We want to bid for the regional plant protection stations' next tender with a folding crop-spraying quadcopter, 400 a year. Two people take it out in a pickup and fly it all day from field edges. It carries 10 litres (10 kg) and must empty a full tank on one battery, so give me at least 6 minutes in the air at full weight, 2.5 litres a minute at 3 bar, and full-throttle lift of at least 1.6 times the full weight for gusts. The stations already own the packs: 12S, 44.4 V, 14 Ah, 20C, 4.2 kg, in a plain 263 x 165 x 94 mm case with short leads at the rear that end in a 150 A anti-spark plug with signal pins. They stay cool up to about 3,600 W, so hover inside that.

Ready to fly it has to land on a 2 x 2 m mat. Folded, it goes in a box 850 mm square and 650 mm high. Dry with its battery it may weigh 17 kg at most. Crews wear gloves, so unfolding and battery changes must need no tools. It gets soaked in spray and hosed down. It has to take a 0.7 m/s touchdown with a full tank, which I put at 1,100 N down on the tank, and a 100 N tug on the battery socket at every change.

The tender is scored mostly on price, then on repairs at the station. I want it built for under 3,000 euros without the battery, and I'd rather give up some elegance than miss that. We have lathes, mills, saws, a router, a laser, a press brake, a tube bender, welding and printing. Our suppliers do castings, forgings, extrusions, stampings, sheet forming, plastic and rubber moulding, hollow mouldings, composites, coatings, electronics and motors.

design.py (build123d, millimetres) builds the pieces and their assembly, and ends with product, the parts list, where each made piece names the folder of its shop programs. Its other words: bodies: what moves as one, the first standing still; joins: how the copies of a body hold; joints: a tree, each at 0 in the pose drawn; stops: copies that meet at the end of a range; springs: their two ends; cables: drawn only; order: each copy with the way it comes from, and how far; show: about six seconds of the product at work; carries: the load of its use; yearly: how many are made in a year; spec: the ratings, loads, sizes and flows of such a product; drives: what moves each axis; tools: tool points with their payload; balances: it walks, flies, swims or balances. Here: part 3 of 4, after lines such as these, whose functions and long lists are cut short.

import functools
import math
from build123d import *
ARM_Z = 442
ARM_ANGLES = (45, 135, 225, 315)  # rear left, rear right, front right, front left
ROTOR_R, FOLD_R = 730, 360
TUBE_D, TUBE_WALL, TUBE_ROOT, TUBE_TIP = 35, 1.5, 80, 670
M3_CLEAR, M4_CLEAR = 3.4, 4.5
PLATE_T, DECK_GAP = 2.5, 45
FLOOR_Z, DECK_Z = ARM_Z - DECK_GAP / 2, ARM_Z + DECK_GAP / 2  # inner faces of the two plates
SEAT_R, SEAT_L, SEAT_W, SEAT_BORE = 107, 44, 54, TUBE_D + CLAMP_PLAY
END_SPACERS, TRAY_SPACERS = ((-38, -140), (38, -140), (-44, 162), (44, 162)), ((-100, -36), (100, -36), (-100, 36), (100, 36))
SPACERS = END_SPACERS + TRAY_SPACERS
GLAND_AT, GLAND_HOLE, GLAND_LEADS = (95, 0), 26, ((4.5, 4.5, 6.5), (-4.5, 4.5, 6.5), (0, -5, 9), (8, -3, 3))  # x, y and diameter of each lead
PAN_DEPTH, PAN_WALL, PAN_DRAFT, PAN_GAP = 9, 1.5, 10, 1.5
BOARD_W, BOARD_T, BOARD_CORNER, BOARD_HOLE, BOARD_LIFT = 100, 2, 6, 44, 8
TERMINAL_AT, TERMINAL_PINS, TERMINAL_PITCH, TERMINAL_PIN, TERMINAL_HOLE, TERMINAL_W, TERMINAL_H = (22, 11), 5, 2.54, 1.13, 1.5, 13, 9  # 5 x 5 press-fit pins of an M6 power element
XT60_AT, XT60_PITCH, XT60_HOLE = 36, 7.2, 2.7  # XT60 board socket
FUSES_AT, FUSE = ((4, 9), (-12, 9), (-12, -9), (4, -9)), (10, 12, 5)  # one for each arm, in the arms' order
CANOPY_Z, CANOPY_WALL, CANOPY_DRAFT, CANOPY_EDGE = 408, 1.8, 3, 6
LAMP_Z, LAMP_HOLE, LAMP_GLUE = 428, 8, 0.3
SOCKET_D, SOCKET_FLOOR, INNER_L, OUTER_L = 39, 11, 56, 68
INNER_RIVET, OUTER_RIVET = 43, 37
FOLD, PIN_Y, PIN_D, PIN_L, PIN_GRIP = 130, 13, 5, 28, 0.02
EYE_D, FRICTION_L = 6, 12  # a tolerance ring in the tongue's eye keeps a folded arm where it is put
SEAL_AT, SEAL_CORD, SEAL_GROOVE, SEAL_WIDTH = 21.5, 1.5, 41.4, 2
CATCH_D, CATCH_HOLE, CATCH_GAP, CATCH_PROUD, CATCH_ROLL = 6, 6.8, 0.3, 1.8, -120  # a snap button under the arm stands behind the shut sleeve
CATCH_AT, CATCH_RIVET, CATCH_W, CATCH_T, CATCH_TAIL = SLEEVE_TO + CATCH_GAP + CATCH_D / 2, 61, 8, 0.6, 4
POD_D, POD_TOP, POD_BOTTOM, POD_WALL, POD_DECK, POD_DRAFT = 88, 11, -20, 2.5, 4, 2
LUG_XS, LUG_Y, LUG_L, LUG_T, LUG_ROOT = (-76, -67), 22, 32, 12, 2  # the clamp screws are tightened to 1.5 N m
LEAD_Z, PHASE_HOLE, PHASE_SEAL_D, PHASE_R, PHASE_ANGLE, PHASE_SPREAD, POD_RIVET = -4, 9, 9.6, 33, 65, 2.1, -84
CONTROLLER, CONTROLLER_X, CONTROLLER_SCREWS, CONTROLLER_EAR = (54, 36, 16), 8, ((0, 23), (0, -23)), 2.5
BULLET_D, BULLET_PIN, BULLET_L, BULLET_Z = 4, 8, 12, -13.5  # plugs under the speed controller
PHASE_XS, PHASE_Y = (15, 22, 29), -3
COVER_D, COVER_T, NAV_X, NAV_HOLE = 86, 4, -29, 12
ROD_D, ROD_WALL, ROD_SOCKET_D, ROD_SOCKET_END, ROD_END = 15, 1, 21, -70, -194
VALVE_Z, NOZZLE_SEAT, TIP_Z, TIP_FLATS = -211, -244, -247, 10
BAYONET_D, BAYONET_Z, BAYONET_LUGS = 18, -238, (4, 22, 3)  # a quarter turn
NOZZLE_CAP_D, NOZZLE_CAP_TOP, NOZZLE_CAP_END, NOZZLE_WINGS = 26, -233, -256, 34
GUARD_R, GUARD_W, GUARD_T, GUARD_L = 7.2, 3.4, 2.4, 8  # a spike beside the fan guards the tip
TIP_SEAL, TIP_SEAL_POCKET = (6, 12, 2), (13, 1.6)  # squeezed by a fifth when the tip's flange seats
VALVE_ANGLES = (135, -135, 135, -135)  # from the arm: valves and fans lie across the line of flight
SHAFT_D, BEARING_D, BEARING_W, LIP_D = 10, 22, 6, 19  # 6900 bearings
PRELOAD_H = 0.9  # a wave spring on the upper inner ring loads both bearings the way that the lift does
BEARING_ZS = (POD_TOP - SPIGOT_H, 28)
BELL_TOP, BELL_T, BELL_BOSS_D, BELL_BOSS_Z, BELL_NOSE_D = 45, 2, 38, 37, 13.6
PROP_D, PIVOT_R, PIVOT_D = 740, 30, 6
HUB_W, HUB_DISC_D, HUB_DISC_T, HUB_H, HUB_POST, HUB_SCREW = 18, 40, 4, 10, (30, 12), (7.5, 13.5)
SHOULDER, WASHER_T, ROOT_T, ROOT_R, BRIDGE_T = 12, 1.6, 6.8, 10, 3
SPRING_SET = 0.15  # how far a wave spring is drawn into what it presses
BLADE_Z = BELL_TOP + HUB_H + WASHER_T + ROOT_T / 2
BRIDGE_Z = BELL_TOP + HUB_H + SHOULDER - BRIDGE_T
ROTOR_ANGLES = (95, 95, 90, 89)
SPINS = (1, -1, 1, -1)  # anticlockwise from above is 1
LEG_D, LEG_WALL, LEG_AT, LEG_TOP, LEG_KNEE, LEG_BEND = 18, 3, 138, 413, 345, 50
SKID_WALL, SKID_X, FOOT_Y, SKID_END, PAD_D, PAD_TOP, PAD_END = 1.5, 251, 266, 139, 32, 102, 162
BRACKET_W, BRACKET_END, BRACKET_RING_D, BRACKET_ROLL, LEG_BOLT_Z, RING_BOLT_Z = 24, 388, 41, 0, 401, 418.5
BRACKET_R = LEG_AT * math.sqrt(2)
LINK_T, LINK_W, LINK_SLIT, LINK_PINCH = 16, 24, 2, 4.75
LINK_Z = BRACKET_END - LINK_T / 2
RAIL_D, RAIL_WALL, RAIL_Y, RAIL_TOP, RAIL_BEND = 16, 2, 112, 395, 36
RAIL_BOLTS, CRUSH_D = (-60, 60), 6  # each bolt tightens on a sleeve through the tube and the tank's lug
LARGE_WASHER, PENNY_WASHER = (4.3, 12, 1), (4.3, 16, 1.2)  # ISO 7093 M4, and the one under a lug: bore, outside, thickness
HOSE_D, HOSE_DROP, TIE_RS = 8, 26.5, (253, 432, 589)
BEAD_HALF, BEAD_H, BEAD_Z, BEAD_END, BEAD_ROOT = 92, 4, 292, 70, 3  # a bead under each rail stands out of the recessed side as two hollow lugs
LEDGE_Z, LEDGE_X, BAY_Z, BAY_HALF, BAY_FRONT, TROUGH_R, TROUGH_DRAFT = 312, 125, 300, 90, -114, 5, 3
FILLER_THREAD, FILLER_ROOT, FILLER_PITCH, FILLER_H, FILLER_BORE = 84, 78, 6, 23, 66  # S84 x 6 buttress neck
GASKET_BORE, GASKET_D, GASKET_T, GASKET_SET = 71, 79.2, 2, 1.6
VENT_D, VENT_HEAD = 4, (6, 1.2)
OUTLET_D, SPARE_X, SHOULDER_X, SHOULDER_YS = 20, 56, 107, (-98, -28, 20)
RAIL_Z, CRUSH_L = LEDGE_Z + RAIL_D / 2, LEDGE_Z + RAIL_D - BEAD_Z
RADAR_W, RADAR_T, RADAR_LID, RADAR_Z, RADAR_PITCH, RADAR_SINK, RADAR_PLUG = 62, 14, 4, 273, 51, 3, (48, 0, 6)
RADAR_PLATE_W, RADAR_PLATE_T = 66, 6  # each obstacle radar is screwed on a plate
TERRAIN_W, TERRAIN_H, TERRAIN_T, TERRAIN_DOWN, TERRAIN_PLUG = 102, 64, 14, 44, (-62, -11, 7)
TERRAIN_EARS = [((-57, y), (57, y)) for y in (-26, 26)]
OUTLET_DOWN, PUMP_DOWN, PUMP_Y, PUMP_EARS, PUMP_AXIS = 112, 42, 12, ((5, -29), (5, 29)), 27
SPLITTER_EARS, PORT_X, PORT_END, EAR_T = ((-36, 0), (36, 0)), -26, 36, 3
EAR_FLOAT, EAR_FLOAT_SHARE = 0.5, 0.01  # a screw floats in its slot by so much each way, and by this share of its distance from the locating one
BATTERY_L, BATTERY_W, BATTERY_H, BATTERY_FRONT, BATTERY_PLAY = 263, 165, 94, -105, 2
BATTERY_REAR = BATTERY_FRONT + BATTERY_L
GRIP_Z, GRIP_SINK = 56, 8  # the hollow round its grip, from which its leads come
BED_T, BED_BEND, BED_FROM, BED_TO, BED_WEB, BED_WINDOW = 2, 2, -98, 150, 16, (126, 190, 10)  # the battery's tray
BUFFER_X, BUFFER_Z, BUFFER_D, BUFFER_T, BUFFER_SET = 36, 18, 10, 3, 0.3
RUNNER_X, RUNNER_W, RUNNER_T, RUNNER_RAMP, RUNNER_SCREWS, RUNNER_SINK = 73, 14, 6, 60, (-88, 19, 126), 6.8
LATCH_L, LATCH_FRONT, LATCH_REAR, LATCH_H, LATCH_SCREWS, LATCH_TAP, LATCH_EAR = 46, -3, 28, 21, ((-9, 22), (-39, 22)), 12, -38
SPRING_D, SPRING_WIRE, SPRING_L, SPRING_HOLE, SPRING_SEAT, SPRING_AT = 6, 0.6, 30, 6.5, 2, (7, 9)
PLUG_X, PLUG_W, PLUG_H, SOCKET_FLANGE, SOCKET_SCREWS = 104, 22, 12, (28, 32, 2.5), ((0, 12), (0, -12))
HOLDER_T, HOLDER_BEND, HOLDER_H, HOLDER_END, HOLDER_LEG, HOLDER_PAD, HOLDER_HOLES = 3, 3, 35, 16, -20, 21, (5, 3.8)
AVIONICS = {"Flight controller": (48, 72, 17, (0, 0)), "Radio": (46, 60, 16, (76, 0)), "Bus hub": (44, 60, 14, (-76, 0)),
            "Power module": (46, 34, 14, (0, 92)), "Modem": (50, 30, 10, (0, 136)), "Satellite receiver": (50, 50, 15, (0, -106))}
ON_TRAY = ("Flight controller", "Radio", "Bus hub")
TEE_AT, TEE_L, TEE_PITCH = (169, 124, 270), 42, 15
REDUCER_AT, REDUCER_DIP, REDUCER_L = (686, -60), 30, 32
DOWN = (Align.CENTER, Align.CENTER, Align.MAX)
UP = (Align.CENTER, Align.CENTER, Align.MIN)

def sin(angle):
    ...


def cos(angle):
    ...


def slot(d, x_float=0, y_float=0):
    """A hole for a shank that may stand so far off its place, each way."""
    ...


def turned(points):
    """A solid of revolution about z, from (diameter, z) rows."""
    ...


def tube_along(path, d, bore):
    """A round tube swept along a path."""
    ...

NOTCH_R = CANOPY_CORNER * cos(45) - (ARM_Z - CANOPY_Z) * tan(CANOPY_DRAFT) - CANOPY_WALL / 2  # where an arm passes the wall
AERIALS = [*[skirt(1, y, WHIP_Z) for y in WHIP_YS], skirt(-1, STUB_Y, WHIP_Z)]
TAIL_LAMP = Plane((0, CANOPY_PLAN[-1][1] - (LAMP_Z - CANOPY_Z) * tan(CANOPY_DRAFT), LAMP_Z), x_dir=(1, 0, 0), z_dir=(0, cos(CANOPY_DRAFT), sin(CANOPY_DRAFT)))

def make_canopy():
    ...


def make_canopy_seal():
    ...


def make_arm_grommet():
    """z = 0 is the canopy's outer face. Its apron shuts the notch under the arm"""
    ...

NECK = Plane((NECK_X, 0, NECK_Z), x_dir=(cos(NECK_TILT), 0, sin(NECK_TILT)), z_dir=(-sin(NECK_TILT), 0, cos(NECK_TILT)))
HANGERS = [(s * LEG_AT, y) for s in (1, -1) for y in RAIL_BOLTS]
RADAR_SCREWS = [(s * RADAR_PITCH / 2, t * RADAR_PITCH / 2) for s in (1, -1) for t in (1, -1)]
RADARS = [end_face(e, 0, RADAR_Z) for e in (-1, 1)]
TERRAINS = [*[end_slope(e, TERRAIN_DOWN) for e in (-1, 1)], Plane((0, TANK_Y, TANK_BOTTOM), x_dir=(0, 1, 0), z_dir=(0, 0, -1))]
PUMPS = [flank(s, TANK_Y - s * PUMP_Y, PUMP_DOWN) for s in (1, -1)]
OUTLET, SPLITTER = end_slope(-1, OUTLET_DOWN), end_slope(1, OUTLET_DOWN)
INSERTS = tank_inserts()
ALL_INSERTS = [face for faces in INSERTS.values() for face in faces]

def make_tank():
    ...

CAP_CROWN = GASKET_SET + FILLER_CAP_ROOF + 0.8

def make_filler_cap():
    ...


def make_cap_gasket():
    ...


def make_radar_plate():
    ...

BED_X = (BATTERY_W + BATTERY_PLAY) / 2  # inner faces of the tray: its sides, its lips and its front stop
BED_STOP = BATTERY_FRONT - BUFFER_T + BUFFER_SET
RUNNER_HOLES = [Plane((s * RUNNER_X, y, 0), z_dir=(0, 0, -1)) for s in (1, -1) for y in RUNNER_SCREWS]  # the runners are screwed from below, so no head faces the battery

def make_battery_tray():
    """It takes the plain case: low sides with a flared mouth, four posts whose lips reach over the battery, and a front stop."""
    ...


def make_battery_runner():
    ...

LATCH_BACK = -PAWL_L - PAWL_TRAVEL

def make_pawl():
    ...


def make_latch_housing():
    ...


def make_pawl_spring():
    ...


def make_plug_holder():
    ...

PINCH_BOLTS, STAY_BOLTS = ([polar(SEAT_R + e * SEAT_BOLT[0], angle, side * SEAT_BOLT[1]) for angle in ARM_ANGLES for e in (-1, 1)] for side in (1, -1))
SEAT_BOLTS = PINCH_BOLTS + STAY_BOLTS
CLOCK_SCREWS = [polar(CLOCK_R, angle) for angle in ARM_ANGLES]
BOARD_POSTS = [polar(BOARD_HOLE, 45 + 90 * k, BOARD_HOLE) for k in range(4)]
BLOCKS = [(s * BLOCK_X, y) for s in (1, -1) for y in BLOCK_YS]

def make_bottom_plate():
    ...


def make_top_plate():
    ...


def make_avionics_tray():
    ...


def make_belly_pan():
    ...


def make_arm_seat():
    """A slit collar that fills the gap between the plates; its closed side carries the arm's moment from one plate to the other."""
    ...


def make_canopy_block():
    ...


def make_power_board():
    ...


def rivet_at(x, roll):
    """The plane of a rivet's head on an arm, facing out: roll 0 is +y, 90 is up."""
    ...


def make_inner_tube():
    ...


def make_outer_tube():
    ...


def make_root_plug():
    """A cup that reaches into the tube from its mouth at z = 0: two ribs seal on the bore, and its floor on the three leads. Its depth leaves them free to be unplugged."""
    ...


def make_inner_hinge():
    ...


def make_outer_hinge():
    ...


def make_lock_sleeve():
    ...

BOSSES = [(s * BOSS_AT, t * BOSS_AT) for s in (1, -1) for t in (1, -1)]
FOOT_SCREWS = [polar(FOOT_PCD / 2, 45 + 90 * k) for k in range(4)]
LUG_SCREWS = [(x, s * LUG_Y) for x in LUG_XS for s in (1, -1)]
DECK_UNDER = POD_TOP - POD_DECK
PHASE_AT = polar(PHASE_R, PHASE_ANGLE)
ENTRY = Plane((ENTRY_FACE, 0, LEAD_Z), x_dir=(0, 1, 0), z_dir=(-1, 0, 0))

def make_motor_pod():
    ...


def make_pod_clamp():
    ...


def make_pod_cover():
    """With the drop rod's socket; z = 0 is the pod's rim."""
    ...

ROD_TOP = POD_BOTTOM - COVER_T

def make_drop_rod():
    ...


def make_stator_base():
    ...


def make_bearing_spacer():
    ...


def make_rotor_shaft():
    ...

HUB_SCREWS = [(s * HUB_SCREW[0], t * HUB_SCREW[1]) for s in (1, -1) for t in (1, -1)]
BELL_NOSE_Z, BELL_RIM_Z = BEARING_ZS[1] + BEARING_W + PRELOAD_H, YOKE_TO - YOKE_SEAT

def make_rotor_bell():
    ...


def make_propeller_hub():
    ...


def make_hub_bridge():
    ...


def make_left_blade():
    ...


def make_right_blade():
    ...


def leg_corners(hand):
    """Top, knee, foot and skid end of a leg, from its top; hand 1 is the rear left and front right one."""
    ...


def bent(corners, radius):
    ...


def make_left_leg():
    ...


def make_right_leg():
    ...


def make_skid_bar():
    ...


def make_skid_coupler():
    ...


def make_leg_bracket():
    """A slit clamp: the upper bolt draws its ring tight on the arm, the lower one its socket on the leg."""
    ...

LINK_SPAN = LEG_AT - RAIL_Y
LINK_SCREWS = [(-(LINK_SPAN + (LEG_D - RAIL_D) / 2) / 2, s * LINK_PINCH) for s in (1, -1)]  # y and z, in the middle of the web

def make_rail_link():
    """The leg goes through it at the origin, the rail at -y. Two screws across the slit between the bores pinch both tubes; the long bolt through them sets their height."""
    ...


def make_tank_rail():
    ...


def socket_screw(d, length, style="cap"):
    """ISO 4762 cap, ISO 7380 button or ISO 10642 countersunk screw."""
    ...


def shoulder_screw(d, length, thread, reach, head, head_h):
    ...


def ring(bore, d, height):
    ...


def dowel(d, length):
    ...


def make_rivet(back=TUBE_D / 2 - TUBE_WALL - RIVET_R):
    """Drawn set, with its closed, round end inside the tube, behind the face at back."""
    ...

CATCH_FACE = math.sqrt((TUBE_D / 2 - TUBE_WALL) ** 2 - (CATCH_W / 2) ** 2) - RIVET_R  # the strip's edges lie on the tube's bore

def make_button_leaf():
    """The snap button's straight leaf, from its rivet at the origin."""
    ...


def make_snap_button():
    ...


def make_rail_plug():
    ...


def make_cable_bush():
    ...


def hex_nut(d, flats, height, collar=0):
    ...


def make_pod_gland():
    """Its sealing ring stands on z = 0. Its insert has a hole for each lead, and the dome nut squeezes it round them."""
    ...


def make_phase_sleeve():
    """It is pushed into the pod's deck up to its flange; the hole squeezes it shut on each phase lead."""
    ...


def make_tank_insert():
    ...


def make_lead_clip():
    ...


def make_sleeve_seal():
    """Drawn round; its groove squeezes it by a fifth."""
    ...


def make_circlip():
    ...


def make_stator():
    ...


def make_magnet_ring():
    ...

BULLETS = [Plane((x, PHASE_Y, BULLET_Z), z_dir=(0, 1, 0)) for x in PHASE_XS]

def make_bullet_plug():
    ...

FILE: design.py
def make_speed_controller():
    length, width, height = CONTROLLER
    with BuildPart() as controller:
        with BuildSketch(Plane.XY.offset(DECK_UNDER)):
            with Locations((CONTROLLER_X, 0)):
                RectangleRounded(length, width, 6)
        extrude(amount=-height)
        with BuildSketch(Plane.XY.offset(DECK_UNDER - height)):  # its sockets' block
            with Locations((PHASE_XS[1], PHASE_Y)):
                Rectangle(PHASE_XS[-1] - PHASE_XS[0] + 7, BULLET_PIN + 2, align=(Align.CENTER, Align.MAX))
        extrude(amount=2 * (BULLET_Z + height - DECK_UNDER))
        with Locations(*BULLETS):
            Cylinder(BULLET_D / 2, BULLET_PIN + 0.5, align=DOWN, mode=Mode.SUBTRACT)
        with BuildSketch(Plane.XY.offset(DECK_UNDER)):  # its base plate, on thermal paste
            with Locations((CONTROLLER_SCREWS[0][0], 0)):
                SlotCenterToCenter(math.dist(*CONTROLLER_SCREWS), 9, rotation=90)
            with Locations(*CONTROLLER_SCREWS):
                Circle(M3_CLEAR / 2, mode=Mode.SUBTRACT)
        extrude(amount=-CONTROLLER_EAR)
    return controller.part


def make_nav_lamp():
    with BuildPart() as lamp:
        add(turned([(0, 5), (NAV_HOLE - 0.1, 5), (NAV_HOLE - 0.1, 0), (22, 0), (21, -9), (0, -9)]))
        fillet(lamp.edges().group_by(Axis.Z)[0], 6)
    return lamp.part


def make_nozzle_body():
    """With its drip-stop valve toward +x."""
    with BuildPart() as body:
        add(turned([(0, ROD_END + 16), (19, ROD_END + 16), (19, ROD_END - 2), (16, ROD_END - 4), (16, NOZZLE_CAP_TOP + 5), (20, NOZZLE_CAP_TOP + 4), (20, NOZZLE_CAP_TOP + 1),
                    (BAYONET_D, NOZZLE_CAP_TOP + 1), (BAYONET_D, NOZZLE_SEAT + 1), (BAYONET_D - 2, NOZZLE_SEAT), (0, NOZZLE_SEAT)]))
        with Locations((0, 0, BAYONET_Z)):
            Box(*BAYONET_LUGS)
        with Locations((-11, 0, ROD_END + 10)):
            Box(7, 7, 7)  # its clamp
        with Locations(Plane((0, 0, VALVE_Z), z_dir=(1, 0, 0))):
            add(turned([(0, -4), (16, -4), (24, 6), (24, 16), (28, 16), (28, 29), (15, 31), (13, 40), (0, 40)]))
        with BuildSketch(Plane((17, 0, VALVE_Z), z_dir=(1, 0, 0))):
            with PolarLocations(14, 6):
                Circle(2.5)
        extrude(amount=11)
        with Locations((0, 0, ROD_END)):
            Cylinder(ROD_D / 2, 20, align=UP, mode=Mode.SUBTRACT)
            Cylinder(2.5, 12, align=UP)  # barb for the hose
            Cylinder(1.6, 120, mode=Mode.SUBTRACT)
        with Locations((0, 0, NOZZLE_SEAT)):
            Cylinder(TIP_SEAL_POCKET[0] / 2, TIP_SEAL_POCKET[1], align=UP, mode=Mode.SUBTRACT)
    return body.part


def make_spray_tip():
    with BuildPart() as tip:
        add(turned([(3.2, NOZZLE_SEAT - TIP_Z), (15, NOZZLE_SEAT - TIP_Z), (15, 0), (12.2, 0), (12.2, -11), (10, -13), (1.2, -13), (1.2, -9), (3.2, -7)]))
        with Locations((0, 0, -13)):
            Box(14, 1.6, 3, mode=Mode.SUBTRACT)
        with GridLocations(0, TIP_FLATS + 4, 1, 2):  # two flats along its slot
            Box(14, 4, 13, align=DOWN, mode=Mode.SUBTRACT)
    return tip.part


def make_nozzle_cap():
    """z = 0 is the face that holds the tip's flange. Its slot keys the tip's flats, and its grooves end against the body's lugs."""
    top, end, bore, (lug_w, span, lug_h) = NOZZLE_CAP_TOP - TIP_Z, NOZZLE_CAP_END - TIP_Z, BAYONET_D + 0.4, BAYONET_LUGS
    with BuildPart() as cap:
        add(turned([(NOZZLE_CAP_D, top), (NOZZLE_CAP_D - 0.4, -1), (NOZZLE_CAP_D - 3.4, -2.5), (19.2, -2.5), (18, -3.1), (17.6, end), (0, end), (0, 0), (bore, 0), (bore, top - 0.6), (bore + 1.2, top)]))
        with BuildSketch(Plane.XY.offset(top)):  # two wings
            with PolarLocations(NOZZLE_WINGS / 2 - 2.5, 2):
                RectangleRounded(5, 2.4, 1)
        extrude(amount=-top + 1, taper=1)
        with BuildSketch(Plane.XY.offset(end)):
            with Locations((0, GUARD_R)):
                RectangleRounded(GUARD_W, GUARD_T, 0.9)
        extrude(amount=-GUARD_L, taper=3)
        with BuildSketch():
            Circle(6.3)
            Rectangle(14, TIP_FLATS + 0.2, mode=Mode.INTERSECT)
        extrude(amount=end, mode=Mode.SUBTRACT)
        with BuildSketch(Plane.XY.offset(BAYONET_Z + lug_h / 2 - TIP_Z)):
            with PolarLocations(0, 2):
                with Locations((-lug_w / 2 - 0.05, -lug_w / 2 - 0.2)):
                    Rectangle(span, span, align=(Align.MIN, Align.MIN))
            Circle(span / 2 + 0.4, mode=Mode.INTERSECT)
        extrude(amount=-lug_h - 0.6, mode=Mode.SUBTRACT)
        with Locations((0, 0, BAYONET_Z - TIP_Z)):
            Box(span + 0.6, lug_w + 0.4, top, align=UP, mode=Mode.SUBTRACT)
    return cap.part


def push_end(hose, length):
    """A push-in socket along z, its collar at z = 0."""
    return turned([(hose, 0), (hose + 6, 0), (hose + 6, 1.5), (hose + 3, 1.5), (hose + 3, 3), (hose + 6.4, 3), (hose + 6.4, length - 3), (hose + 2, length), (hose - 3, length), (hose - 3, 3), (hose, 3)])


def make_reducer():
    with BuildPart() as reducer:
        add(push_end(HOSE_D, REDUCER_L / 2))
        with Locations(Plane((0, 0, REDUCER_L), z_dir=(0, 0, -1))):
            add(push_end(6, REDUCER_L / 2))
    return reducer.part

def make_hose_tee():
    with BuildPart() as tee:
        with Locations((0, TEE_PITCH / 2, -TEE_L / 2), (0, -TEE_PITCH / 2, -TEE_L / 2)):
            add(push_end(HOSE_D, 18))
        with Locations(Plane((0, 0, TEE_L / 2), z_dir=(0, 0, -1))):
            add(push_end(HOSE_D, 18))
        with BuildSketch():
            SlotCenterToCenter(TEE_PITCH, 13, rotation=90)
        extrude(amount=5, both=True)
        with BuildSketch():
            SlotCenterToCenter(TEE_PITCH, 5, rotation=90)
        extrude(amount=2, both=True, mode=Mode.SUBTRACT)
        with Locations((0, TEE_PITCH / 2, -4), (0, -TEE_PITCH / 2, -4), (0, 0, 4)):
            Cylinder(2.4, 6, mode=Mode.SUBTRACT)
    return tee.part


def make_hose_tie():
    with BuildPart() as tie:
        with BuildSketch(Plane.YZ):
            Circle(TUBE_D / 2 + 1)
            with Locations((0, -HOSE_DROP)):
                Circle(HOSE_D / 2 + 1.2)
            with Locations((0, 6.5 - HOSE_DROP), (0, -6.5 - HOSE_DROP)):
                Rectangle(4.6, 5)
            Circle(TUBE_D / 2, mode=Mode.SUBTRACT)
            with Locations((0, -HOSE_DROP)):
                Circle(HOSE_D / 2 + 0.2, mode=Mode.SUBTRACT)
        extrude(amount=1.8, both=True)
    return tie.part


def grommet(bore, hole, d, gap, lip):
    return turned([(bore, -gap / 2 - lip), (d - 2, -gap / 2 - lip), (d, -gap / 2), (hole, -gap / 2), (hole, gap / 2), (d, gap / 2), (d - 2, gap / 2 + lip), (bore, gap / 2 + lip)])


def make_lead_grommet():
    """It grips the battery's two leads, its data lead and the belly harness."""
    with BuildPart() as plug:
        add(grommet(0, GLAND_HOLE, GLAND_HOLE + 4, PLATE_T, 2))
        for x, y, d in GLAND_LEADS:
            with Locations((x, y)):
                Cylinder(d / 2, 4 * PLATE_T, mode=Mode.SUBTRACT)
    return plug.part


def make_skid_pad(hand):
    knee, foot = leg_corners(hand)[1:3]
    top = knee + (foot - knee) * ((LEG_KNEE - PAD_TOP) / (LEG_KNEE - PAD_D / 2))
    return tube_along(bent([top, foot, Vector(foot.X, hand * (PAD_END - LEG_AT), foot.Z)], LEG_BEND), PAD_D, LEG_D - 0.7)


def aerial(reach, rows):
    """An SMA bulkhead with a swivel; the rod, given as (diameter, height), stands upright."""
    with BuildPart() as antenna:
        add(turned([(0, -7), (6.35, -7), (6.35, 0), (11, 0), (11, 4), (9, 4), (9, reach), (0, reach)]))
        with Locations(Location((0, 0, reach), (-90 + CANOPY_DRAFT, 0, 0))):
            add(turned([(0, -8), (rows[0][0] - 3, -8), *rows, (0, rows[-1][1])]))
    return antenna.part


def make_whip_antenna():
    return aerial(26, [(13, -6), (13, 62), (6.5, 96), (4.4, 142), (5.4, 144), (5.4, 148), (3, 150)])


def make_stub_antenna():
    return aerial(15, [(11, -6), (11, 30), (14, 44), (15, 117), (13, 121), (8, 123)])


def make_tail_lamp():
    with BuildPart() as lamp:
        with BuildSketch():
            RectangleRounded(38, 16, 4)
        extrude(amount=3)
        with Locations((-9, 0, 3), (9, 0, 3)):
            Cylinder(3, 2)
        Cylinder(LAMP_HOLE / 2 - 0.1, 6, align=DOWN)
    return lamp.part


def ears(width, *pairs):
    """A unit's feet, each on a pair of inserts. The first screw's round hole locates it; every other screw has a slot that points at that one, the way that the tank shrinks."""
    first, *others = [at for pair in pairs for at in pair]
    heading = lambda a, b: math.degrees(math.atan2(b[1] - a[1], b[0] - a[0]))
    with BuildPart(mode=Mode.PRIVATE) as feet:
        with BuildSketch():
            for a, b in pairs:
                with Locations(((a[0] + b[0]) / 2, (a[1] + b[1]) / 2)):
                    SlotCenterToCenter(math.dist(a, b), width, rotation=heading(a, b))
            with Locations(first):
                Circle(M4_CLEAR / 2, mode=Mode.SUBTRACT)
            for at in others:
                with Locations(at):
                    add(slot(M4_CLEAR, EAR_FLOAT + EAR_FLOAT_SHARE * math.dist(first, at)), rotation=heading(first, at), mode=Mode.SUBTRACT)
        extrude(amount=EAR_T)
    return feet.part


def radar_case(width, height, depth, edge, plug):
    """A base and a lid with the seam between them, and a gland for its lead that ends at plug."""
    with BuildPart(mode=Mode.PRIVATE) as case:
        with BuildSketch():
            RectangleRounded(width, height, 5)
        extrude(amount=depth)
        chamfer(case.edges().group_by(Axis.Z)[-1], edge)
        with BuildSketch(Plane.XY.offset(depth - RADAR_LID)):
            Rectangle(width + 2, height + 2)
            RectangleRounded(width - 1.2, height - 1.2, 4.4, mode=Mode.SUBTRACT)
        extrude(amount=-0.8, mode=Mode.SUBTRACT)
        reach, face = abs(plug[0]) - width / 2, Plane(plug, x_dir=(0, 1, 0), z_dir=(-plug[0], 0, 0))
        with Locations(face):
            add(turned([(0, 0), (5.5, 0), (8.5, 2), (8.5, reach + 1), (0, reach + 1)]))
        with BuildSketch(face.offset(reach + 1)):
            RegularPolygon(5, 6, major_radius=False)
        extrude(amount=-4)
    return case.part


def make_obstacle_radar():
    """A screw goes through each corner."""
    with BuildPart() as radar:
        add(radar_case(RADAR_W, RADAR_W, RADAR_T, 1, RADAR_PLUG))
        with Locations(*[(*at, RADAR_T) for at in RADAR_SCREWS]):
            CounterBoreHole(M3_CLEAR / 2, 3.1, RADAR_SINK)
    return radar.part


def make_terrain_radar():
    with BuildPart() as radar:
        add(radar_case(TERRAIN_W, TERRAIN_H, TERRAIN_T, 1.5, TERRAIN_PLUG))
        with Locations((0, 0, TERRAIN_T - 2)):  # its lid's screws
            with GridLocations(TERRAIN_W - 11, TERRAIN_H - 11, 2, 2):
                Cylinder(3.1, 2, align=UP, mode=Mode.SUBTRACT)
                add(socket_screw(3, 2, "button"))
        add(ears(12, *TERRAIN_EARS))
    return radar.part


def make_splitter():
    with BuildPart() as box:
        with BuildSketch():
            RectangleRounded(60, 28, 3)
        extrude(amount=26)
        add(ears(12, SPLITTER_EARS))
    return box.part


def make_outlet_filter():
    with BuildPart() as strainer:
        add(turned([(0, -8), (OUTLET_D, -8), (OUTLET_D, 0), (34, 0), (34, 3), (28, 3), (28, 10), (40, 10), (40, 34), (36, 38), (16, 38), (16, 54), (0, 54)]))
        with BuildSketch(Plane.XY.offset(12)):
            with PolarLocations(19.5, 8):
                Circle(2)
        extrude(amount=20)
        with Locations((0, 0, 46)):
            Cylinder(6.5, 36, rotation=(0, 90, 0))
            Cylinder(3.5, 40, rotation=(0, 90, 0), mode=Mode.SUBTRACT)
            Cylinder(5, 60, align=DOWN, mode=Mode.SUBTRACT)
    return strainer.part


PUMP_SHAFT = Plane((0, 0, PUMP_AXIS), x_dir=(0, 1, 0), z_dir=(1, 0, 0))


def make_pump():
    with BuildPart() as pump:
        with BuildSketch(PUMP_SHAFT.offset(-44)):  # the head, with its valves
            RectangleRounded(44, 44, 8)
        extrude(amount=34)
        with Locations(PUMP_SHAFT):
            add(turned([(0, -48), (26, -48), (30, -44), (30, -10), (46, -10), (46, -6), (42, -6), (42, 18), (34, 18), (34, 42), (0, 42)]))
            with Locations((0, 0, -44)):
                with GridLocations(32, 32, 2, 2):
                    Cylinder(2.75, 5)
        add(ears(16, PUMP_EARS))
        with Locations((PUMP_EARS[0][0], 0, 2)):
            Box(16, 26, 8, align=UP)
        with Locations((PORT_X, 0, PUMP_AXIS)):
            Cylinder(7, 2 * PORT_END, rotation=(90, 0, 0))
            with Locations((7, PORT_END - 2, 0)):  # the delivery elbow
                Cylinder(7.5, 30, rotation=(0, 90, 0))
            with Locations((0, -PORT_END, 0)):
                Cylinder(5, 20, rotation=(90, 0, 0), mode=Mode.SUBTRACT)
    return pump.part


def make_pump_rotor():
    with BuildPart() as bell:
        with Locations(PUMP_SHAFT):
            add(turned([(35, 19), (42, 19), (42, 44), (38, 47), (0, 47), (0, 42.2), (35, 42.2)]))
            with Locations((0, 0, 47)):
                with PolarLocations(12, 5):
                    Cylinder(3.5, 4, mode=Mode.SUBTRACT)
    return bell.part


def make_flow_meter():
    """Its stem plugs into the pump at z = 0; the inlet faces +x."""
    with BuildPart() as meter:
        add(turned([(0, -9), (10, -9), (10, 0), (14, 0), (14, 4), (25, 6), (25, 24), (16, 26), (16, 42), (0, 42)]))
        with Locations((8, 0, 34)):
            Cylinder(7.5, 28, rotation=(0, 90, 0))
            Cylinder(3.5, 30, rotation=(0, 90, 0), align=UP, mode=Mode.SUBTRACT)
    return meter.part


def make_vent_valve():
    # it lets air in and no liquid out; its bill is drawn open
    under = CAP_CROWN - VENT_HEAD[1]
    return turned([(2, CAP_CROWN), (VENT_HEAD[0] - 1.5, CAP_CROWN), (VENT_HEAD[0] - 0.4, under), (VENT_D + 0.2, under), (VENT_D + 0.2, GASKET_SET), (8, GASKET_SET), (8, GASKET_SET - 1),
                   (4.5, GASKET_SET - 1), (3, GASKET_SET - 7), (2, GASKET_SET - 7)])


def make_filler_screen():
    return turned([(0, -36), (50, -36), (FILLER_BORE - 0.6, 0), (GASKET_BORE - 0.6, 0), (GASKET_BORE - 0.6, 1.2), (FILLER_BORE - 3, 1.2), (48.4, -35), (0, -35)])


BATTERY_Z = BAY_Z + BED_T + RUNNER_T


def make_battery():
    """From the middle of its front lower edge."""
    with BuildPart() as battery:
        Box(BATTERY_W, BATTERY_L, BATTERY_H, align=(Align.CENTER, Align.MIN, Align.MIN))
        fillet(battery.edges(), 5)
        with BuildSketch(Plane.XZ.offset(-BATTERY_L)):  # its grip
            with Locations((0, GRIP_Z)):
                RectangleRounded(120, 52, 14)
                RectangleRounded(70, 16, 6, mode=Mode.SUBTRACT)
        extrude(amount=GRIP_SINK, mode=Mode.SUBTRACT)
        with Locations((-40, BATTERY_L, 18)):  # charge button
            Cylinder(9, 3, rotation=(90, 0, 0))
        for s in (1, -1):  # sunk panels between the ribs of its sides
            with BuildSketch(Plane.YZ.offset(s * BATTERY_W / 2)):
                with Locations((BATTERY_L / 2, BATTERY_H / 2 + 4)):
                    with GridLocations(46, 0, 5, 1):
                        RectangleRounded(38, 60, 5)
            extrude(amount=-s * 1.5, mode=Mode.SUBTRACT)
    return battery.part


def make_battery_socket():
    """Through its holder along z; z = 0 is the holder's inner face, against which unplugging pulls its flange."""
    with BuildPart() as socket:
        with BuildSketch(Plane.XY.offset(-14)):
            RectangleRounded(PLUG_W, PLUG_H, 1.5)
        extrude(amount=24)
        with BuildSketch():
            RectangleRounded(*SOCKET_FLANGE[:2], 5)
            with Locations(*SOCKET_SCREWS):
                Circle(M3_CLEAR / 2, mode=Mode.SUBTRACT)
        extrude(amount=-SOCKET_FLANGE[2])
        with Locations((0, 0, 10)):
            Box(PLUG_W - 3, PLUG_H - 3, 16, mode=Mode.SUBTRACT)
    return socket.part


def make_battery_plug():
    with BuildPart() as plug:
        with Locations((0, 0, 2)):
            Box(PLUG_W - 3.2, PLUG_H - 3.2, 8, align=UP)
        with BuildSketch(Plane.XY.offset(10)):
            RectangleRounded(PLUG_W, PLUG_H, 3)
        extrude(amount=16)
    return plug.part


def make_arm_socket():
    with BuildPart() as socket:
        with Locations((BOARD_W / 2 - 2, 0, 0)):
            Box(28, 15.6, 8.2, align=UP)
        chamfer(socket.edges().filter_by(Axis.X).group_by(Axis.Y)[-1], 2.5)
        with Locations((XT60_AT, XT60_PITCH / 2), (XT60_AT, -XT60_PITCH / 2)):
            Cylinder(XT60_HOLE / 2 - 0.1, BOARD_T + 1, align=DOWN)
    return socket.part


def make_power_terminal():
    with BuildPart() as terminal:
        Box(TERMINAL_W, TERMINAL_W, TERMINAL_H, align=UP)
        with GridLocations(TERMINAL_PITCH, TERMINAL_PITCH, TERMINAL_PINS, TERMINAL_PINS):  # the pins' corners bite into the plating of their holes
            Box(TERMINAL_PIN, TERMINAL_PIN, BOARD_T + 1.5, align=DOWN)
        with Locations((7, 0, TERMINAL_H)):
            Box(26, 12, 2, align=UP)
            with Locations((11, 0, 4.5)):
                Cylinder(4.4, 12, rotation=(0, 90, 0))
        with Locations((0, 0, TERMINAL_H + 2)):
            Cylinder(5, 5, align=UP)
    return terminal.part


def make_arm_fuse():
    with BuildPart() as fuse:
        Box(*FUSE, align=UP)
    return fuse.part


def make_avionics_box(name):
    x, y, height, _ = AVIONICS[name]
    with BuildPart() as box:
        with BuildSketch():
            Circle(x / 2) if name == "Satellite receiver" else RectangleRounded(x, y, 4)
        extrude(amount=height)
        chamfer(box.edges().group_by(Axis.Z)[-1], 3 if name == "Satellite receiver" else 1)
        if name == "Radio":  # its fan
            with Locations((0, 0, height)):
                with PolarLocations(11, 7):
                    Cylinder(4, 6, mode=Mode.SUBTRACT)
        elif name != "Satellite receiver":  # plugs at its ends
            with Locations((0, 0, height / 2)):
                with GridLocations(14, y, 3, 2):
                    Box(11, 5, 5)
    return box.part


# ---------------------------------------------------------------- places
FLIP = Rot(180, 0, 0)
ALONG_X, ALONG_Y = Rot(0, 90, 0), Rot(-90, 0, 0)
ARMS = [Pos(0, 0, ARM_Z) * Rot(0, 0, angle) for angle in ARM_ANGLES]
FOLDS = [arm * Pos(FOLD_R, 0, 0) for arm in ARMS]
PODS = [arm * Pos(ROTOR_R, 0, 0) for arm in ARMS]
ROTORS = [pod * Rot(0, 0, angle) for pod, angle in zip(PODS, ROTOR_ANGLES)]
ROOTS = [rotor * Rot(0, 0, half) * Pos(PIVOT_R, 0, 0) for rotor in ROTORS for half in (0, 180)]
NOZZLES = [pod * Rot(0, 0, angle) for pod, angle in zip(PODS, VALVE_ANGLES)]
BRACKETS = [arm * Pos(BRACKET_R, 0, 0) for arm in ARMS]
CORNERS = ((1, 1), (-1, 1), (-1, -1), (1, -1))  # in the order of the arms
LEGS = [Pos(s * LEG_AT, e * LEG_AT, LEG_TOP) * Rot(0, 0, 90 - 90 * s) for s, e in CORNERS]
LINKS = [Pos(s * LEG_AT, e * LEG_AT, LINK_Z) * Rot(0, 0, 90 - 90 * e) * Rot(0, 90 - 90 * s * e, 0) for s, e in CORNERS]
HOLDER = LINKS[0] * Pos(0, LINK_W / 2, 0) * ALONG_Y
PLUG = HOLDER * Pos(PLUG_X - LEG_AT, 0, 0)
BOARD = Pos(0, 0, FLOOR_Z + BOARD_LIFT) * Rot(0, 0, 45)
BOARD_TOP = FLOOR_Z + BOARD_LIFT + BOARD_T
TERMINALS = [Pos(TERMINAL_AT[0], e * TERMINAL_AT[1], BOARD_TOP) for e in (1, -1)]
UNDER_Z, TOP_Z, TRAY_Z = FLOOR_Z - PLATE_T, DECK_Z + PLATE_T, DECK_Z + 2 * PLATE_T
LIP = NECK.offset(FILLER_H).location
LATCH = Pos(-BED_X, BATTERY_REAR, BAY_Z + BED_T)
CLIPS = [face.location for face in INSERTS["clip"]]
GROMMETS = [arm * Plane((NOTCH_R + CANOPY_WALL / 2, 0, 0), x_dir=(0, 1, 0), z_dir=(cos(CANOPY_DRAFT), 0, sin(CANOPY_DRAFT))).location for arm in ARMS]
FOLD_RIVETS = [fold * rivet_at(x, roll).location for x in (-INNER_RIVET, OUTER_RIVET) for fold in FOLDS for roll in (0, 180)]
CLOCK_RIVETS = [*[place * rivet_at(0, BRACKET_ROLL).location for place in BRACKETS], *[place * rivet_at(POD_RIVET, -90).location for place in PODS]]
CATCHES = [fold * rivet_at(CATCH_RIVET, CATCH_ROLL).location for fold in FOLDS]
OBSTACLES = [face.offset(RADAR_PLATE_T).location for face in RADARS]
METERS = [face.location * Pos(PORT_X, -PORT_END, PUMP_AXIS) * Rot(90, 0, 90 + 90 * s) for face, s in zip(PUMPS, (1, -1))]
TEES = [Pos(s * TEE_AT[0], s * TEE_AT[1], TEE_AT[2]) for s in (1, -1)]
REDUCERS = [arm * Pos(REDUCER_AT[0], 0, REDUCER_AT[1]) * Rot(0, 90 + REDUCER_DIP, 0) for arm in ARMS]

if __name__ == "__main__":
    seat, spacer, post, block = make_arm_seat(), ring(3, 6, DECK_GAP), hex_nut(3, 5.5, BOARD_LIFT), make_canopy_block()
    m3x6, m3x10, m3x12, m3x16, m4x10 = (socket_screw(d, length, "button") for d, length in ((3, 6), (3, 10), (3, 12), (3, 16), (4, 10)))
    cap_10, cap_20, cap_30, cap_35, cap_50, cap_60 = (socket_screw(4, length) for length in (10, 20, 30, 35, 50, 60))
    runner_screw, holder_screw, socket_nut = socket_screw(3, 6, "sunk"), socket_screw(3, 25), hex_nut(3, 5.5, 2.4, 1.6)
    sunk, lock_nut, insert, block_insert = socket_screw(4, 12, "sunk"), hex_nut(4, 7, 3.2, 1.8), make_tank_insert(), turned([(3, 0), (4, 0), (4, -6), (3, -6)])
    inner_tube, outer_tube, inner_hinge, outer_hinge = make_inner_tube(), make_outer_tube(), make_inner_hinge(), make_outer_hinge()
    sleeve, seal, rivet, hinge_pin, friction_ring = make_lock_sleeve(), make_sleeve_seal(), make_rivet(), dowel(PIN_D, PIN_L), ring(PIN_D - 0.02, EYE_D + 0.04, FRICTION_L)
    bush, arm_grommet, tie, reducer, tee = make_cable_bush(), make_arm_grommet(), make_hose_tie(), make_reducer(), make_hose_tee()
    button_leaf, snap_button, catch_rivet, root_plug, gland = make_button_leaf(), make_snap_button(), make_rivet(CATCH_FACE - CATCH_T), make_root_plug(), make_pod_gland()
    pod, clamp, cover, controller, lamp = make_motor_pod(), make_pod_clamp(), make_pod_cover(), make_speed_controller(), make_nav_lamp()
    phase_sleeve, tip_seal, crush_sleeve, washer, lug_washer = make_phase_sleeve(), ring(*TIP_SEAL), ring(4.3, CRUSH_D, CRUSH_L), ring(*LARGE_WASHER), ring(*PENNY_WASHER)
    rod, nozzle, tip, nozzle_cap = make_drop_rod(), make_nozzle_body(), make_spray_tip(), make_nozzle_cap()
    base, stator, magnets, bell, shaft, circlip = make_stator_base(), make_stator(), make_magnet_ring(), make_rotor_bell(), make_rotor_shaft(), make_circlip()
    outer_ring, inner_ring, distance = ring(14.4, BEARING_D, BEARING_W), ring(SHAFT_D, 13.8, BEARING_W), make_bearing_spacer()
    preload, bullet, buffer, clip = ring(10.2, BELL_NOSE_D, PRELOAD_H + SPRING_SET), make_bullet_plug(), ring(0, BUFFER_D, BUFFER_T), make_lead_clip()
    hub, bridge, left_blade, right_blade = make_propeller_hub(), make_hub_bridge(), make_left_blade(), make_right_blade()
    pivot, slip, wave = shoulder_screw(PIVOT_D, SHOULDER, 5, 9.5, 10, 4.5), ring(6.4, 12, WASHER_T), ring(6.4, 12, BRIDGE_Z - BLADE_Z - ROOT_T / 2 + SPRING_SET)
    left_leg, right_leg, left_pad, right_pad = make_left_leg(), make_right_leg(), make_skid_pad(1), make_skid_pad(-1)
    skid, coupler, bracket, link, link_screw = make_skid_bar(), make_skid_coupler(), make_leg_bracket(), make_rail_link(), socket_screw(3, 20)
    rail, rail_plug, runner, radar_plate = make_tank_rail(), make_rail_plug(), make_battery_runner(), make_radar_plate()
    obstacle, terrain, pump, pump_rotor, meter = make_obstacle_radar(), make_terrain_radar(), make_pump(), make_pump_rotor(), make_flow_meter()
    whip, sma_nut, arm_socket, terminal, fuse = make_whip_antenna(), hex_nut(6.35, 8, 2), make_arm_socket(), make_power_terminal(), make_arm_fuse()
    units = {name: Pos(*at, TRAY_Z if name in ON_TRAY else TOP_Z) * make_avionics_box(name) for name, (*_, at) in AVIONICS.items()}
    assembly = Compound(children=[
        Pos(0, 0, UNDER_Z) * make_bottom_plate(),  # Bottom plate
        Pos(0, 0, DECK_Z) * make_top_plate(),  # Top plate
        *[arm * Pos(SEAT_R, 0, 0) * seat for arm in ARMS],  # Arm seat
        *[Pos(*at, TOP_Z) * cap_35 for at in PINCH_BOLTS],  # Pinch bolt
        *[Pos(*at, TOP_Z) * m4x10 for at in CLOCK_SCREWS],  # Clocking screw
        *[Pos(*at, UNDER_Z) * FLIP * m4x10 for at in SEAT_BOLTS],  # Seat screw
        *[Pos(*at, TOP_Z) * m4x10 for at in STAY_BOLTS],  # Seat screw
        *[Pos(*at, FLOOR_Z) * spacer for at in SPACERS],  # Spacer
        *[Pos(*at, UNDER_Z) * FLIP * m3x10 for at in SPACERS],  # Spacer screw
        *[Pos(*at, TOP_Z) * m3x10 for at in END_SPACERS],  # Spacer screw
        Pos(0, 0, TOP_Z) * make_avionics_tray(),  # Avionics tray
        *[Pos(*at, TRAY_Z) * m3x10 for at in TRAY_SPACERS],  # Tray screw
        *[Pos(*at, FLOOR_Z) * post for at in BOARD_POSTS],  # Board post
        *[Pos(*at, UNDER_Z) * FLIP * m3x6 for at in BOARD_POSTS],  # Board screw
        *[Pos(*at, BOARD_TOP) * m3x6 for at in BOARD_POSTS],  # Board screw
        BOARD * make_power_board(),  # Power board
        *[Pos(0, 0, BOARD_TOP) * Rot(0, 0, angle) * arm_socket for angle in ARM_ANGLES],  # Arm socket
        *[place * terminal for place in TERMINALS],  # Power terminal
        *[Pos(*at, BOARD_TOP) * fuse for at in FUSES_AT],  # Arm fuse
        units["Flight controller"],  # Flight controller
        units["Radio"],  # Radio
        units["Bus hub"],  # Bus hub
        units["Power module"],  # Power module
        units["Modem"],  # Modem
        units["Satellite receiver"],  # Satellite receiver
        Pos(0, 0, UNDER_Z) * make_belly_pan(),  # Belly pan
        Pos(0, 0, UNDER_Z) * make_canopy_seal(),  # Canopy seal
        Pos(*GLAND_AT, UNDER_Z - PAN_DEPTH + PAN_WALL / 2) * grommet(GLAND_HOLE - 4, GLAND_HOLE, GLAND_HOLE + 4, PAN_WALL, 2),  # Cable grommet
        Pos(*GLAND_AT, FLOOR_Z - PLATE_T / 2) * make_lead_grommet(),  # Lead grommet
        make_canopy(),  # Canopy
        *[Pos(x, y, FLOOR_Z) * Rot(0, 0, 0 if x > 0 else 180) * block for x, y in BLOCKS],  # Canopy block
        *[Pos(*at, FLOOR_Z) * FLIP * block_insert for at in BLOCKS],  # Block insert
        *[Pos(*at, UNDER_Z - PAN_WALL) * FLIP * m3x10 for at in BLOCKS],  # Canopy screw
        *[face.location * whip for face in AERIALS[:2]],  # Whip antenna
        AERIALS[2].location * make_stub_antenna(),  # Stub antenna
        *[face.offset(-CANOPY_WALL).location * FLIP * sma_nut for face in AERIALS],  # Antenna nut
        TAIL_LAMP.offset(LAMP_GLUE).location * make_tail_lamp(),  # Tail lamp
        *[arm * Pos(TUBE_ROOT, 0, 0) * inner_tube for arm in ARMS],  # Inner tube
        *[arm * Pos(TUBE_ROOT, 0, 0) * Rot(0, 90, 0) * Rot(0, 0, 90) * root_plug for arm in ARMS],  # Root plug
        *[place * arm_grommet for place in GROMMETS],  # Arm grommet
        *[fold * inner_hinge for fold in FOLDS],  # Inner hinge
        *[fold * outer_hinge for fold in FOLDS],  # Outer hinge
        *[fold * Pos(0, PIN_Y, -PIN_L / 2) * hinge_pin for fold in FOLDS],  # Hinge pin
        *[fold * Pos(0, PIN_Y, -FRICTION_L / 2) * friction_ring for fold in FOLDS],  # Friction ring
        *[place * rivet for place in FOLD_RIVETS],  # Hinge rivet
        *[place * rivet for place in CLOCK_RIVETS],  # Clocking rivet
        *[fold * Rot(0, 90 * side, 0) * Pos(0, 0, SOCKET_FLOOR) * bush for side in (-1, 1) for fold in FOLDS],  # Cable bush
        *[place * ENTRY.location * gland for place in PODS],  # Pod gland
        *[fold * ALONG_X * sleeve for fold in FOLDS],  # Lock sleeve
        *[fold * Pos(SEAL_AT, 0, 0) * ALONG_X * seal for fold in FOLDS],  # Sleeve seal
        *[place * button_leaf for place in CATCHES],  # Button leaf
        *[place * snap_button for place in CATCHES],  # Snap button
        *[place * catch_rivet for place in CATCHES],  # Button rivet
        *[fold * Pos(SOCKET_FLOOR, 0, 0) * outer_tube for fold in FOLDS],  # Outer tube
        *[place * pod for place in PODS],  # Motor pod
        *[place * clamp for place in PODS],  # Pod clamp
        *[place * Pos(*at, LUG_T) * cap_20 for place in PODS for at in LUG_SCREWS],  # Clamp screw
        *[place * controller for place in PODS],  # Speed controller
        *[place * Pos(*at, DECK_UNDER - CONTROLLER_EAR) * FLIP * m3x6 for place in PODS for at in CONTROLLER_SCREWS],  # Controller screw
        *[place * Pos(*PHASE_AT, DECK_UNDER) * phase_sleeve for place in PODS],  # Phase sleeve
        *[place * face.location * bullet for place in PODS for face in BULLETS],  # Bullet plug
        *[place * Pos(0, 0, POD_BOTTOM) * cover for place in PODS],  # Pod cover
        *[place * Pos(*at, ROD_TOP) * FLIP * m3x10 for place in PODS for at in BOSSES],  # Cover screw
        *[place * Pos(NAV_X, 0, ROD_TOP) * lamp for place in PODS],  # Position lamp
        *[place * Pos(0, 0, ROD_TOP) * rod for place in PODS],  # Drop rod
        *[place * nozzle for place in NOZZLES],  # Nozzle body
        *[place * Pos(0, 0, NOZZLE_SEAT) * tip_seal for place in PODS],  # Tip seal
        *[place * Pos(0, 0, TIP_Z) * tip for place in NOZZLES],  # Spray tip
        *[place * Pos(0, 0, TIP_Z) * nozzle_cap for place in NOZZLES],  # Nozzle cap
        *[place * reducer for place in REDUCERS],  # Hose reducer
        *[arm * Pos(r, 0, 0) * tie for r in TIE_RS for arm in ARMS],  # Hose tie
        *[place * base for place in PODS],  # Stator base
        *[place * Pos(*at, DECK_UNDER) * FLIP * sunk for place in PODS for at in FOOT_SCREWS],  # Motor screw
        *[place * stator for place in PODS],  # Stator
        *[place * Pos(0, 0, z) * outer_ring for z in BEARING_ZS for place in PODS],  # Bearing outer ring
        *[place * Pos(0, 0, z) * inner_ring for z in BEARING_ZS for place in PODS],  # Bearing inner ring
        *[place * Pos(0, 0, BEARING_ZS[0] + BEARING_W) * distance for place in PODS],  # Bearing spacer
        *[rotor * shaft for rotor in ROTORS],  # Rotor shaft
        *[rotor * Pos(0, 0, BEARING_ZS[0] - 1) * circlip for rotor in ROTORS],  # Circlip
        *[rotor * Pos(0, 0, BELL_NOSE_Z - PRELOAD_H) * preload for rotor in ROTORS],  # Preload spring
        *[rotor * bell for rotor in ROTORS],  # Rotor bell
        *[rotor * magnets for rotor in ROTORS],  # Magnet ring
        *[rotor * Pos(0, 0, BELL_TOP) * hub for rotor in ROTORS],  # Propeller hub
        *[rotor * Pos(*at, BELL_TOP + HUB_DISC_T) * cap_10 for rotor in ROTORS for at in HUB_SCREWS],  # Hub screw
        *[rotor * Pos(0, 0, BRIDGE_Z) * bridge for rotor in ROTORS],  # Hub bridge
        *[rotor * Pos(0, 0, BRIDGE_Z + BRIDGE_T) * m4x10 for rotor in ROTORS],  # Bridge screw
        *[root * Pos(0, 0, BELL_TOP + HUB_H) * pivot for root in ROOTS],  # Blade pivot
        *[root * Pos(0, 0, BELL_TOP + HUB_H) * slip for root in ROOTS],  # Blade washer
        *[root * Pos(0, 0, BLADE_Z + ROOT_T / 2 - SPRING_SET) * wave for root in ROOTS],  # Wave spring
        *[root * Pos(0, 0, BLADE_Z) * left_blade for i, root in enumerate(ROOTS) if SPINS[i // 2] > 0],  # Anticlockwise blade
        *[root * Pos(0, 0, BLADE_Z) * right_blade for i, root in enumerate(ROOTS) if SPINS[i // 2] < 0],  # Clockwise blade
        *[place * bracket for place in BRACKETS],  # Leg bracket
        *[place * Pos(0, BRACKET_W / 2, z - ARM_Z) * ALONG_Y * cap_30 for z in (LEG_BOLT_Z, RING_BOLT_Z) for place in BRACKETS],  # Leg bolt

        *[place * Pos(0, -BRACKET_W / 2, z - ARM_Z) * ALONG_Y * FLIP * lock_nut for z in (LEG_BOLT_Z, RING_BOLT_Z) for place in BRACKETS],  # Leg nut
        *[place * left_leg for place in LEGS[0::2]],  # Left-hand leg
        *[place * right_leg for place in LEGS[1::2]],  # Right-hand leg
        *[place * left_pad for place in LEGS[0::2]],  # Left-hand pad
        *[place * right_pad for place in LEGS[1::2]],  # Right-hand pad
        *[Pos(s * SKID_X, 0, PAD_D / 2) * ALONG_Y * skid for s in (1, -1)],  # Skid bar
        *[Pos(s * SKID_X, e * SKID_END, PAD_D / 2) * ALONG_Y * coupler for s, e in CORNERS],  # Skid coupler
        *[place * link for place in LINKS],  # Rail link
        *[place * Pos(0, LINK_W / 2 + (HOLDER_T if k == 0 else 0), 0) * ALONG_Y * cap_60 for k, place in enumerate(LINKS)],  # Link bolt
        *[place * Pos(0, -LINK_SPAN - LINK_W / 2, 0) * ALONG_Y * FLIP * lock_nut for place in LINKS],  # Link nut
        *[place * Pos(LINK_W / 2, *at) * ALONG_X * link_screw for place in LINKS[1:] for at in LINK_SCREWS],  # Link screw
        *[LINKS[0] * Pos(LINK_W / 2 + HOLDER_T, *at) * ALONG_X * holder_screw for at in LINK_SCREWS],  # Holder screw
        *[Pos(s * LEG_AT, 0, RAIL_Z) * rail for s in (1, -1)],  # Tank rail
        *[Pos(s * LEG_AT, e * RAIL_Y, RAIL_TOP) * rail_plug for s, e in CORNERS],  # Rail plug
        *[Pos(*at, BEAD_Z) * crush_sleeve for at in HANGERS],  # Crush sleeve
        *[Pos(*at, BEAD_Z + CRUSH_L) * washer for at in HANGERS],  # Rail washer
        *[Pos(*at, BEAD_Z + CRUSH_L + LARGE_WASHER[2]) * cap_50 for at in HANGERS],  # Rail screw
        *[Pos(*at, BEAD_Z) * FLIP * lug_washer for at in HANGERS],  # Lug washer
        *[Pos(*at, BEAD_Z - PENNY_WASHER[2]) * FLIP * lock_nut for at in HANGERS],  # Rail nut
        make_tank(),  # Tank
        *[face.location * insert for face in ALL_INSERTS],  # Tank insert
        LIP * make_filler_screen(),  # Filler screen
        LIP * make_filler_cap(),  # Filler cap
        LIP * make_vent_valve(),  # Vent valve
        LIP * Pos(0, 0, GASKET_SET - GASKET_T) * make_cap_gasket(),  # Cap gasket
        OUTLET.location * make_outlet_filter(),  # Outlet filter
        *[face.location * pump for face in PUMPS],  # Pump
        *[face.location * pump_rotor for face in PUMPS],  # Pump rotor
        *[place * meter for place in METERS],  # Flow meter
        *[place * tee for place in TEES],  # Hose tee
        *[face.location * radar_plate for face in RADARS],  # Radar plate
        *[place * obstacle for place in OBSTACLES],  # Obstacle radar
        *[place * Pos(*at, RADAR_T - RADAR_SINK) * m3x16 for place in OBSTACLES for at in RADAR_SCREWS],  # Radar screw
        *[face.location * terrain for face in TERRAINS],  # Terrain radar
        SPLITTER.location * make_splitter(),  # Junction box
        *[place * clip for place in CLIPS],  # Lead clip
        *[face.offset(EAR_T).location * m4x10 for face in INSERTS["unit"] + INSERTS["clip"]],  # Unit screw
        Pos(0, 0, BAY_Z) * make_battery_tray(),  # Battery tray
        *[Pos(s * RUNNER_X, 0, BAY_Z + BED_T) * runner for s in (1, -1)],  # Battery runner
        *[Pos(0, 0, BAY_Z) * face.offset((6.72 - RUNNER_SINK) / 2).location * runner_screw for face in RUNNER_HOLES],  # Runner screw
        *[face.offset(BED_T).location * washer for face in INSERTS["tray"]],  # Bay washer
        *[face.offset(BED_T + LARGE_WASHER[2]).location * m4x10 for face in INSERTS["tray"]],  # Bay screw
        *[Pos(s * BUFFER_X, BED_STOP, BAY_Z + BUFFER_Z) * ALONG_Y * buffer for s in (1, -1)],  # Battery buffer
        Pos(0, BATTERY_FRONT, BATTERY_Z) * make_battery(),  # Battery
        LATCH * make_latch_housing(),  # Latch housing
        *[LATCH * Pos(*at, -BED_T) * FLIP * m4x10 for at in LATCH_SCREWS],  # Latch screw
        LATCH * make_pawl(),  # Battery pawl
        LATCH * Pos(LATCH_BACK - SPRING_SEAT, *SPRING_AT) * ALONG_X * make_pawl_spring(),  # Pawl spring
        HOLDER * make_plug_holder(),  # Plug holder
        PLUG * make_battery_socket(),  # Battery socket
        *[PLUG * Pos(*at, HOLDER_T) * m3x12 for at in SOCKET_SCREWS],  # Socket screw
        *[PLUG * Pos(*at, -SOCKET_FLANGE[2]) * FLIP * socket_nut for at in SOCKET_SCREWS],  # Socket nut
        PLUG * make_battery_plug(),  # Battery plug
    ])


# ---------------------------------------------------------------- product
def point(place, x=0, y=0, z=0):
    return [round(v, 3) for v in (place * Pos(x, y, z)).position]


def way(place, x=0, y=0, z=0):
    return [round(v, 5) for v in ((place * Pos(x, y, z)).position - place.position).normalized()]


def nth(name, k, each=1):
    """The copies of a piece that belong to arm, rotor or corner k."""
    return [f"{name}-{k * each + i + 1}" for i in range(each)]


def every(name, count, first=1):
    return [f"{name}-{first + i}" for i in range(count)]


def thread(male, d, pitch, a, b):
    return {"male": male, "d": d, "pitch": pitch, "from": list(a), "to": list(b)}


def made(folder, material, finish, **more):
    return {"folder": folder, "material": material, "finish": finish, **more}


def bought(name, material, finish, grams, **more):
    return {"bought": name, "material": material, "finish": finish, "grams": grams, **more}


ALU, ANODISED, BLACK, PLASTIC, STEEL = "aluminium 6061-T6", "#18181a anodised aluminium", "#18181a paint", "#1b1b1d plastic", "stainless steel"
CARBON = "phenolic laminate"
MOTOR_SET = "frameless outrunner motor 8018, 36 slots, 40 poles, 90 rpm/V, 44 V 2400 W"
RIVET = "blind rivet 3.2 x 6, countersunk, closed end, stainless, grip 1.5 to 3.5"
BUTTON_SET = f"straight-leg tube snap button {CATCH_D} mm for riveting, strip {CATCH_W} x {CATCH_T}, 4 N as fitted"
WASHER = "large washer ISO7093 M4, 12 x 1, stainless"
PUMP_SET = "diaphragm pump with brushless motor and driver, 44 V 60 W, 3 l/min at 3 bar"

PIECES = {
    "Bottom plate": made("bottom_plate", CARBON, PLASTIC),
    "Top plate": made("top_plate", CARBON, PLASTIC),
    "Avionics tray": made("avionics_tray", CARBON, PLASTIC),
    "Arm seat": made("arm_seat", ALU, ANODISED),
    "Power board": made("power_board", "FR4", "green plastic"),
    "Belly pan": made("belly_pan", "ASA", "#e3200f plastic"),
    "Canopy": made("canopy", "ASA", "#e3200f plastic"),
    "Canopy seal": made("canopy_seal", "foam", "black rubber"),  # closed-cell EPDM
    "Arm grommet": made("arm_grommet", "rubber EPDM", "black rubber"),
    "Root plug": made("root_plug", "rubber EPDM", "black rubber"),
    "Canopy block": made("canopy_block", "ASA", PLASTIC),
    "Inner tube": made("inner_tube", ALU, ANODISED),
    "Outer tube": made("outer_tube", ALU, ANODISED),
    "Inner hinge": made("inner_hinge", ALU, ANODISED),
    "Outer hinge": made("outer_hinge", ALU, ANODISED),
    "Lock sleeve": made("lock_sleeve", ALU, ANODISED),
    "Motor pod": made("motor_pod", "aluminium A380", BLACK),
    "Pod clamp": made("pod_clamp", "aluminium A380", BLACK),
    "Pod cover": made("pod_cover", "PA6-GF30", PLASTIC),
    "Drop rod": made("drop_rod", ALU, ANODISED),
    "Stator base": made("stator_base", ALU, ANODISED),
    "Bearing spacer": made("bearing_spacer", ALU, "aluminium"),
    "Rotor shaft": made("rotor_shaft", "stainless steel 303", STEEL),
    "Rotor bell": made("rotor_bell", ALU, ANODISED),
    "Propeller hub": made("propeller_hub", "aluminium 7075-T6", ANODISED),
    "Hub bridge": made("hub_bridge", ALU, ANODISED),
    "Anticlockwise blade": made("anticlockwise_blade", "PA6-GF30", "#33373d plastic"),
    "Clockwise blade": made("clockwise_blade", "PA6-GF30", "#33373d plastic"),
    "Leg bracket": made("leg_bracket", ALU, ANODISED),
    "Left-hand leg": made("left_leg", ALU, ANODISED),
    "Right-hand leg": made("right_leg", ALU, ANODISED),
    "Skid bar": made("skid_bar", ALU, ANODISED),
    "Skid coupler": made("skid_coupler", ALU, ANODISED),
    "Rail link": made("rail_link", ALU, ANODISED),
    "Tank rail": made("tank_rail", ALU, ANODISED),
    "Tank": made("tank", "HDPE", "#e9ead2 plastic"),
    "Cap gasket": made("cap_gasket", "rubber EPDM", "black rubber"),
    "Radar plate": made("radar_plate", "acetal (POM)", PLASTIC),
    "Battery tray": made("battery_tray", "aluminium 5052-H32", ANODISED),
    "Battery runner": made("battery_runner", "acetal (POM)", PLASTIC),
    "Latch housing": made("latch_housing", ALU, ANODISED),
    "Pawl spring": made("pawl_spring", "stainless steel 304", STEEL),
    "Battery pawl": made("battery_pawl", "acetal (POM)", PLASTIC),
    "Plug holder": made("plug_holder", "aluminium 5052-H32", ANODISED),
    **{name: {"bought": standard, "finish": finish} for name, standard, finish in (
        ("Pinch bolt", "ISO4762 M4x35", STEEL), ("Seat screw", "ISO7380 M4x10", STEEL), ("Spacer screw", "ISO7380 M3x10", STEEL), ("Board screw", "ISO7380 M3x6", STEEL),
        ("Tray screw", "ISO7380 M3x10", STEEL), ("Controller screw", "ISO7380 M3x6", STEEL), ("Radar screw", "ISO7380 M3x16", "blackened steel"),
        ("Block insert", "INSERT M3x6", "brass"), ("Canopy screw", "ISO7380 M3x10", STEEL), ("Hinge pin", f"ISO2338 {PIN_D}x{PIN_L}", STEEL),
        ("Sleeve seal", f"ORING {SOCKET_D}x{SEAL_CORD}", "black rubber"), ("Clamp screw", "ISO4762 M4x20", STEEL),
        ("Cover screw", "ISO7380 M3x10", STEEL), ("Motor screw", "ISO10642 M4x12", STEEL),
        ("Hub screw", "ISO4762 M4x10", STEEL), ("Bridge screw", "ISO7380 M4x10", "blackened steel"), ("Blade washer", "NYLON M6", PLASTIC),
        ("Leg bolt", "ISO4762 M4x30", STEEL), ("Leg nut", "ISO10511 M4", STEEL), ("Link bolt", "ISO4762 M4x60", STEEL), ("Link nut", "ISO10511 M4", STEEL), ("Link screw", "ISO4762 M3x20", STEEL),
        ("Rail screw", "ISO4762 M4x50", STEEL), ("Rail nut", "ISO10511 M4", STEEL), ("Unit screw", "ISO7380 M4x10", STEEL), ("Runner screw", "ISO10642 M3x6", STEEL),
        ("Bay screw", "ISO7380 M4x10", STEEL), ("Holder screw", "ISO4762 M3x25", STEEL), ("Socket screw", "ISO7380 M3x12", STEEL), ("Socket nut", "ISO10511 M3", STEEL),
        ("Clocking screw", "ISO7380 M4x10", STEEL), ("Latch screw", "ISO7380 M4x10", STEEL))},
    "Bearing outer ring": bought("BEARING 6900-2RS", STEEL, STEEL, 7),
    "Bearing inner ring": bought("BEARING 6900-2RS", STEEL, STEEL, 3),
    "Hinge rivet": bought(RIVET, "stainless steel 304", STEEL, 0.6, set=True),
    "Clocking rivet": bought(RIVET, "stainless steel 304", "blackened steel", 0.6, set=True),
    "Button rivet": bought("blind rivet 3.2 x 8, countersunk, closed end, stainless, grip 3.5 to 5", "stainless steel 304", "blackened steel", 0.7, set=True),
